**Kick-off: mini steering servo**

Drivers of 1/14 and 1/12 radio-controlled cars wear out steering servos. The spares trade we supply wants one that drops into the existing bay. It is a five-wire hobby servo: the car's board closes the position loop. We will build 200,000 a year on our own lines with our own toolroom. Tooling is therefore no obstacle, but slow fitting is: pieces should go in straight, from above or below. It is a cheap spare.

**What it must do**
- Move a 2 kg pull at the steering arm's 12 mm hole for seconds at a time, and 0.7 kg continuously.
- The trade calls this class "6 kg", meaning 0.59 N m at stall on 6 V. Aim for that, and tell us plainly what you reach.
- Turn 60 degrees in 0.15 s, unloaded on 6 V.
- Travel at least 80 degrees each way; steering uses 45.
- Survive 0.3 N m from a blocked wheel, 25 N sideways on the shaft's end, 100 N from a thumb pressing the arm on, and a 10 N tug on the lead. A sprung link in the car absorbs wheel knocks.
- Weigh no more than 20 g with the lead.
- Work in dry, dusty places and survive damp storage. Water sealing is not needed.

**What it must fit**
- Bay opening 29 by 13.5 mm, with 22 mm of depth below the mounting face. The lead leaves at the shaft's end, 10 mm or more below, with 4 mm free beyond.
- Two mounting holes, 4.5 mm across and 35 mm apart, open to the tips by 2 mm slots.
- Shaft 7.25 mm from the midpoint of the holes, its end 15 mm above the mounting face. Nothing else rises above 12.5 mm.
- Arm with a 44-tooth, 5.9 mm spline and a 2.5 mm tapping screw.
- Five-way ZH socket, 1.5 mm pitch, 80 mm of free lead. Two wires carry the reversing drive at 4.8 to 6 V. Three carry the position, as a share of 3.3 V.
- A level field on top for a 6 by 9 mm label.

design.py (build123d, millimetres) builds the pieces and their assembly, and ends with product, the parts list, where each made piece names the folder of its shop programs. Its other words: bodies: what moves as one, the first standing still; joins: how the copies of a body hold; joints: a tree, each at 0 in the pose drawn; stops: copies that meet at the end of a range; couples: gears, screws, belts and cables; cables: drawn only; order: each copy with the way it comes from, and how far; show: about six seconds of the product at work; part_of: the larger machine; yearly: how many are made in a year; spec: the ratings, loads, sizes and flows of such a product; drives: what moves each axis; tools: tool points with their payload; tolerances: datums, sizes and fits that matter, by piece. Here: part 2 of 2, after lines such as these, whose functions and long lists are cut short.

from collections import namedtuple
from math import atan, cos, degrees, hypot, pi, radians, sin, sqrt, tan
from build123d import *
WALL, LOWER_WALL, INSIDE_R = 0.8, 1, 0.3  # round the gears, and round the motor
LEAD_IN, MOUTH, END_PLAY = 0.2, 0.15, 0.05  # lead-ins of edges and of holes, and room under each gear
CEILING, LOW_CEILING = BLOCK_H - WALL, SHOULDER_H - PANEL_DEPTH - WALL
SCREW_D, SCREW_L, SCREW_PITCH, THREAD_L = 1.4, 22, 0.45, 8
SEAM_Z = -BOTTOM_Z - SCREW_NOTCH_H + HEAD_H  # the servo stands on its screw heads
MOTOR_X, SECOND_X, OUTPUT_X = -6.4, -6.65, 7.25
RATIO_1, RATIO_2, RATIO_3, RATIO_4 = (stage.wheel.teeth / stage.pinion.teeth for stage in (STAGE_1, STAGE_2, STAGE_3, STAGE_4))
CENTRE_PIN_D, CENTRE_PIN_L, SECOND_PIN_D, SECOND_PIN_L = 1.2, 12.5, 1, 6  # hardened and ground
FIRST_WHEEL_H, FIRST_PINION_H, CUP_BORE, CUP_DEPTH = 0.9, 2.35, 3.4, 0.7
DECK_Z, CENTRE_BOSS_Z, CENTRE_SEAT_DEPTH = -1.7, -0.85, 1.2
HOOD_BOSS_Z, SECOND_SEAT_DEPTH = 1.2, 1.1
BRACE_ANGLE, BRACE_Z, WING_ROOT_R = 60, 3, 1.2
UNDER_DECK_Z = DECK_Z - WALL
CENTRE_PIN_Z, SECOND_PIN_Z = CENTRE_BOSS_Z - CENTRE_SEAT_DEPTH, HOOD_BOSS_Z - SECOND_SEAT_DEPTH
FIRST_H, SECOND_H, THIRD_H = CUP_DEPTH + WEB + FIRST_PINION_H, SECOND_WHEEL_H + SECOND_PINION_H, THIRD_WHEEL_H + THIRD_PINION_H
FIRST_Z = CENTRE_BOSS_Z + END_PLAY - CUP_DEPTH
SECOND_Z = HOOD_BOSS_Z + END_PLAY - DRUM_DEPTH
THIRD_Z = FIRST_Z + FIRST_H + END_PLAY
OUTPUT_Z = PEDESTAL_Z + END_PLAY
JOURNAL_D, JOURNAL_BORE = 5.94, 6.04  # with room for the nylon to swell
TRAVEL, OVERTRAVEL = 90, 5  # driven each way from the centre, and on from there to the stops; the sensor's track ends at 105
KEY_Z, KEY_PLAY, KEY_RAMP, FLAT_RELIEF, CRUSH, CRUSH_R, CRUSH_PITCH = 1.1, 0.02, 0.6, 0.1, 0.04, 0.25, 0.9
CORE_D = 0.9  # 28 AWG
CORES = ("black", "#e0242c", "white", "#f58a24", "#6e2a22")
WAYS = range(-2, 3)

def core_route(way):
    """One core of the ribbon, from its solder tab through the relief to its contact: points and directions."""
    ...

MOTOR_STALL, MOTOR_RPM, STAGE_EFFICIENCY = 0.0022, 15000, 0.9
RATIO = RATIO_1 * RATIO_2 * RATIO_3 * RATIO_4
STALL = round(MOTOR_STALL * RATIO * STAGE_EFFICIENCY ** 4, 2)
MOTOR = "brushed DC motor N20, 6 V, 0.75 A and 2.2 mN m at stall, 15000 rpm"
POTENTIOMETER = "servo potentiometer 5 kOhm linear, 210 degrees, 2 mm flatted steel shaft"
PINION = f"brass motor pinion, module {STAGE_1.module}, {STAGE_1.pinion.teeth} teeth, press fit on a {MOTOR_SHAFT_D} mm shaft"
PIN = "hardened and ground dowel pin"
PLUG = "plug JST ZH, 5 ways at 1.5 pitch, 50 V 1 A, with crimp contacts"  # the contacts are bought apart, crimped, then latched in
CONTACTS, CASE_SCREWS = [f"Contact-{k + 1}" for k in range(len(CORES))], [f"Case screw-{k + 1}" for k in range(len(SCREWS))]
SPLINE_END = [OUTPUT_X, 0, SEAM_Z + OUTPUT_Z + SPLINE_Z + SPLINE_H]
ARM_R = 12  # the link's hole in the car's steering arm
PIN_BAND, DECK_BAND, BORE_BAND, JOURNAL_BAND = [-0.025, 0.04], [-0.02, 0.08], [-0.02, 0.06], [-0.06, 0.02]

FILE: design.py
DECK_SEATS = [[0, 0, CENTRE_PIN_Z + CENTRE_SEAT_DEPTH / 2], [SECOND_X, 0, SECOND_PIN_Z + SECOND_SEAT_DEPTH / 2]]
COVER_SEATS = [[0, 0, CENTRE_PIN_Z + CENTRE_PIN_L - LEAD_IN], [SECOND_X, 0, SECOND_PIN_Z + SECOND_PIN_L - LEAD_IN]]
MOTOR_PILOT, LOWER_BEARING, UPPER_BEARING = [MOTOR_X, 0, DECK_Z - WALL / 2], [OUTPUT_X, 0, BRACE_Z], [OUTPUT_X, 0, CEILING]
UP, DOWN, CASE_BLACK = [0, 0, 1], [0, 0, -1], "#2b2b2d plastic"

product = {
    "name": "Mini five-wire steering servo",
    "yearly": 200000,
    "part_of": "radio-controlled car",
    "pieces": {
        "Top cover": {"folder": "top_cover", "material": "PBT-GF30", "finish": CASE_BLACK},
        "Middle case": {"folder": "middle_case", "material": "PBT-GF30", "finish": CASE_BLACK},
        "Bottom cover": {"folder": "bottom_cover", "material": "PBT-GF30", "finish": CASE_BLACK},
        "Output gear": {"folder": "output_gear", "material": "PA6-GF30", "finish": "black plastic"},
        "Third gear": {"folder": "third_gear", "material": "PA6-GF30", "finish": "black plastic"},
        "Second gear": {"folder": "second_gear", "material": "PBT-GF30", "finish": "white plastic"},
        "First gear": {"folder": "first_gear", "material": "acetal (POM)", "finish": "white plastic"},
        "Cable relief": {"folder": "cable_relief", "material": "TPE", "finish": "black rubber"},
        "Motor pinion": {"bought": PINION, "material": "brass", "finish": "brass", "grams": 0.03},
        "Centre pin": {"bought": f"{PIN} {CENTRE_PIN_D}x{CENTRE_PIN_L}", "material": "bearing steel 100Cr6", "finish": "steel", "grams": 0.11},
        "Second pin": {"bought": f"{PIN} {SECOND_PIN_D}x{SECOND_PIN_L}", "material": "bearing steel 100Cr6", "finish": "steel", "grams": 0.04},
        "Motor can": {"bought": MOTOR, "material": "steel", "finish": "zinc steel", "grams": 4.4},
        "Motor rotor": {"bought": MOTOR, "material": "steel", "finish": "copper", "grams": 1.6},
        "Capacitor": {"bought": "ceramic capacitor 100 nF 50 V, radial leads", "finish": "#d9a520 plastic", "grams": 0.1},
        "Potentiometer body": {"bought": POTENTIOMETER, "finish": "#2f6b4f plastic", "grams": 0.6},
        "Potentiometer shaft": {"bought": POTENTIOMETER, "material": "steel", "finish": "steel", "grams": 0.4},
        "Case screw": {"bought": f"pan head tapping screw {SCREW_D}x{SCREW_L}, cross recess", "material": "steel", "finish": "blackened steel", "grams": 0.29,
                       "threads": [{"male": True, "d": SCREW_D, "pitch": -SCREW_PITCH, "from": [0, 0, THREAD_L - SCREW_L], "to": [0, 0, -SCREW_L]}]},
        "Plug housing": {"bought": PLUG, "material": "PA6", "finish": "white plastic", "grams": 0.08},
        "Contact": {"bought": PLUG, "material": "phosphor bronze", "finish": "tin", "grams": 0.02},
    },
    "bodies": {
        "frame": ["Middle case-1"],
        "output": ["Output gear-1", "Potentiometer shaft-1"],
        "third gear": ["Third gear-1"],
        "second gear": ["Second gear-1"],
        "first gear": ["First gear-1"],
        "rotor": ["Motor rotor-1", "Motor pinion-1"],
    },
    "joins": [
        ["Motor pinion-1", "Motor rotor-1", "press"],
        ["Motor can-1", "Middle case-1", "glue"],
        ["Centre pin-1", "Middle case-1", "press"],
        ["Second pin-1", "Middle case-1", "press"],
        ["Potentiometer body-1", "Middle case-1", "snap"],  # it centres itself on its shaft; a dab of soft silicone on its key stops the rattle
        ["Capacitor-1", "Motor can-1", "solder"],
    ],
    "joints": [
        {"name": "steer", "type": "hinge", "on": "frame", "moves": "output", "at": [OUTPUT_X, 0, SEAM_Z + CEILING], "axis": UP, "range": [-TRAVEL, TRAVEL]},
        {"name": "third gear", "type": "hinge", "on": "frame", "moves": "third gear", "at": [0, 0, SEAM_Z + THIRD_Z + THIRD_H / 2], "axis": UP},
        {"name": "second gear", "type": "hinge", "on": "frame", "moves": "second gear", "at": [SECOND_X, 0, SEAM_Z + SECOND_Z + SECOND_H / 2], "axis": UP},
        {"name": "first gear", "type": "hinge", "on": "frame", "moves": "first gear", "at": [0, 0, SEAM_Z + FIRST_Z + FIRST_WHEEL_H], "axis": UP},
        {"name": "rotor", "type": "hinge", "on": "frame", "moves": "rotor", "at": [MOTOR_X, 0, SEAM_Z + UNDER_DECK_Z], "axis": UP},
    ],
    "stops": [{"joint": "steer", "at": end, "between": ["Output gear-1", "Middle case-1"]} for end in (-TRAVEL - OVERTRAVEL, TRAVEL + OVERTRAVEL)],
    "couples": [
        {"follows": "third gear", "drive": "steer", "ratio": -RATIO_4, "between": ["Third gear-1", "Output gear-1"]},
        {"follows": "second gear", "drive": "third gear", "ratio": -RATIO_3, "between": ["Second gear-1", "Third gear-1"]},
        {"follows": "first gear", "drive": "second gear", "ratio": -RATIO_2, "between": ["First gear-1", "Second gear-1"]},
        {"follows": "rotor", "drive": "first gear", "ratio": -RATIO_1, "between": ["Motor pinion-1", "First gear-1"]},
    ],
    "drives": [{"joint": "steer", "by": ["Motor can-1", "Motor rotor-1"], "rated": round(STALL / 3, 2), "peak": STALL, "speed": round(MOTOR_RPM * 6 / RATIO), "brake": False}],
    # The payload pulls on the car's steering arm: 0.24 N m, which on 6 V it moves for seconds at a time, as servos are rated; it runs on with 0.85 kg.
    "tools": [{"on": "Output gear-1", "at": [OUTPUT_X, -ARM_R, SPLINE_END[2]], "payload_kg": 2}],
    # Motor rail: 4.8 to 6 V from the H-bridge on the car's board, 0.3 A running and 0.75 A at stall on 6 V; black and red cores to the motor's two tabs,
    #   with the 100 nF capacitor across them. Cores (28 AWG) and contacts bear 1 A.
    # Sensor rail: 3.3 V, 0.7 mA from the car's board; white and brown cores to the ends of the 5 kOhm track, orange from the wiper to the board's input.
    # The case holds no board and no brake: the car's board closes the position loop, and the car's power switch cuts both rails.
    # The five cores are one bonded ribbon, parted only at its ends, where it is soldered to the tabs and crimped in the contacts
    "cables": [{"d": CORE_D, "finish": f"{colour} plastic", "through": core_route(way)} for way, colour in zip(WAYS, CORES)],
    "order": [
        {"put": ["Middle case-1"]},
        {"put": ["Centre pin-1", "Second pin-1"], "from": UP, "travel": 12},
        {"put": ["Potentiometer body-1", "Potentiometer shaft-1"], "from": DOWN, "travel": 25},
        {"group": "motor", "steps": [
            {"put": ["Motor can-1", "Motor rotor-1"]},
            {"put": ["Motor pinion-1"], "from": UP, "travel": 5},
            {"put": ["Capacitor-1"], "from": DOWN, "travel": 5},
        ]},
        {"put": ["@motor"], "from": DOWN, "travel": 20},
        {"put": ["Plug housing-1", *CONTACTS], "from": DOWN, "travel": 10},  # plug, ribbon and relief come as one lead, soldered to motor and potentiometer before these go in
        {"put": ["First gear-1"], "from": UP, "travel": 14},
        {"put": ["Second gear-1"], "from": UP, "travel": 14},
        {"put": ["Third gear-1"], "from": UP, "travel": 12},
        {"put": ["Output gear-1"], "from": UP, "travel": 10},  # the shaft's flat, in view, is first turned to mid-track, and the nest, with a gap for the cores, backs the potentiometer
        {"put": ["Top cover-1"], "from": UP, "travel": 18},  # teeth, pins and journals are greased first
        {"put": ["Cable relief-1"], "from": DOWN, "travel": 8},
        {"put": ["Bottom cover-1"], "from": DOWN, "travel": 10},
        {"put": CASE_SCREWS, "from": DOWN, "travel": 25},
    ],
    "tolerances": {
        "Middle case": {"features": [{"at": seat, "size": DECK_BAND} for seat in DECK_SEATS] + [{"at": bore, "size": BORE_BAND} for bore in (MOTOR_PILOT, LOWER_BEARING)]},
        "Top cover": {"features": [{"at": seat, "size": PIN_BAND} for seat in COVER_SEATS] + [{"at": UPPER_BEARING, "size": BORE_BAND}]},
        "Output gear": {"features": [{"at": [JOURNAL_D / 2, 0, CEILING - OUTPUT_Z], "size": JOURNAL_BAND}, {"at": [0, 0, KEY_Z / 2], "size": PIN_BAND}]},
        **{gear: {"features": [{"at": [0, 0, height / 2], "size": PIN_BAND}]} for gear, height in (("First gear", FIRST_H), ("Second gear", SECOND_H), ("Third gear", THIRD_H))},
    },
    "show": [
        {"move": {"steer": 45}, "seconds": 0.8},
        {"move": {"steer": -45}, "seconds": 1.2},
        {"move": {"steer": TRAVEL}, "seconds": 1.4},
        {"move": {"steer": -TRAVEL}, "seconds": 1.8},
        {"move": {"steer": 0}, "seconds": 1},
    ],
    "spec": {
        "grams": 17,
        "volts": 6,
        "loads": [
            {"joint": "steer", "newton_metres": 0.3},  # a blocked wheel
            {"on": "Output gear-1", "newtons": 25, "way": [0, 1, 0], "at": SPLINE_END},  # the steering link at stall
            {"on": "Output gear-1", "newtons": 100, "way": DOWN, "at": SPLINE_END},  # a thumb that presses the arm on
        ],
    },
}
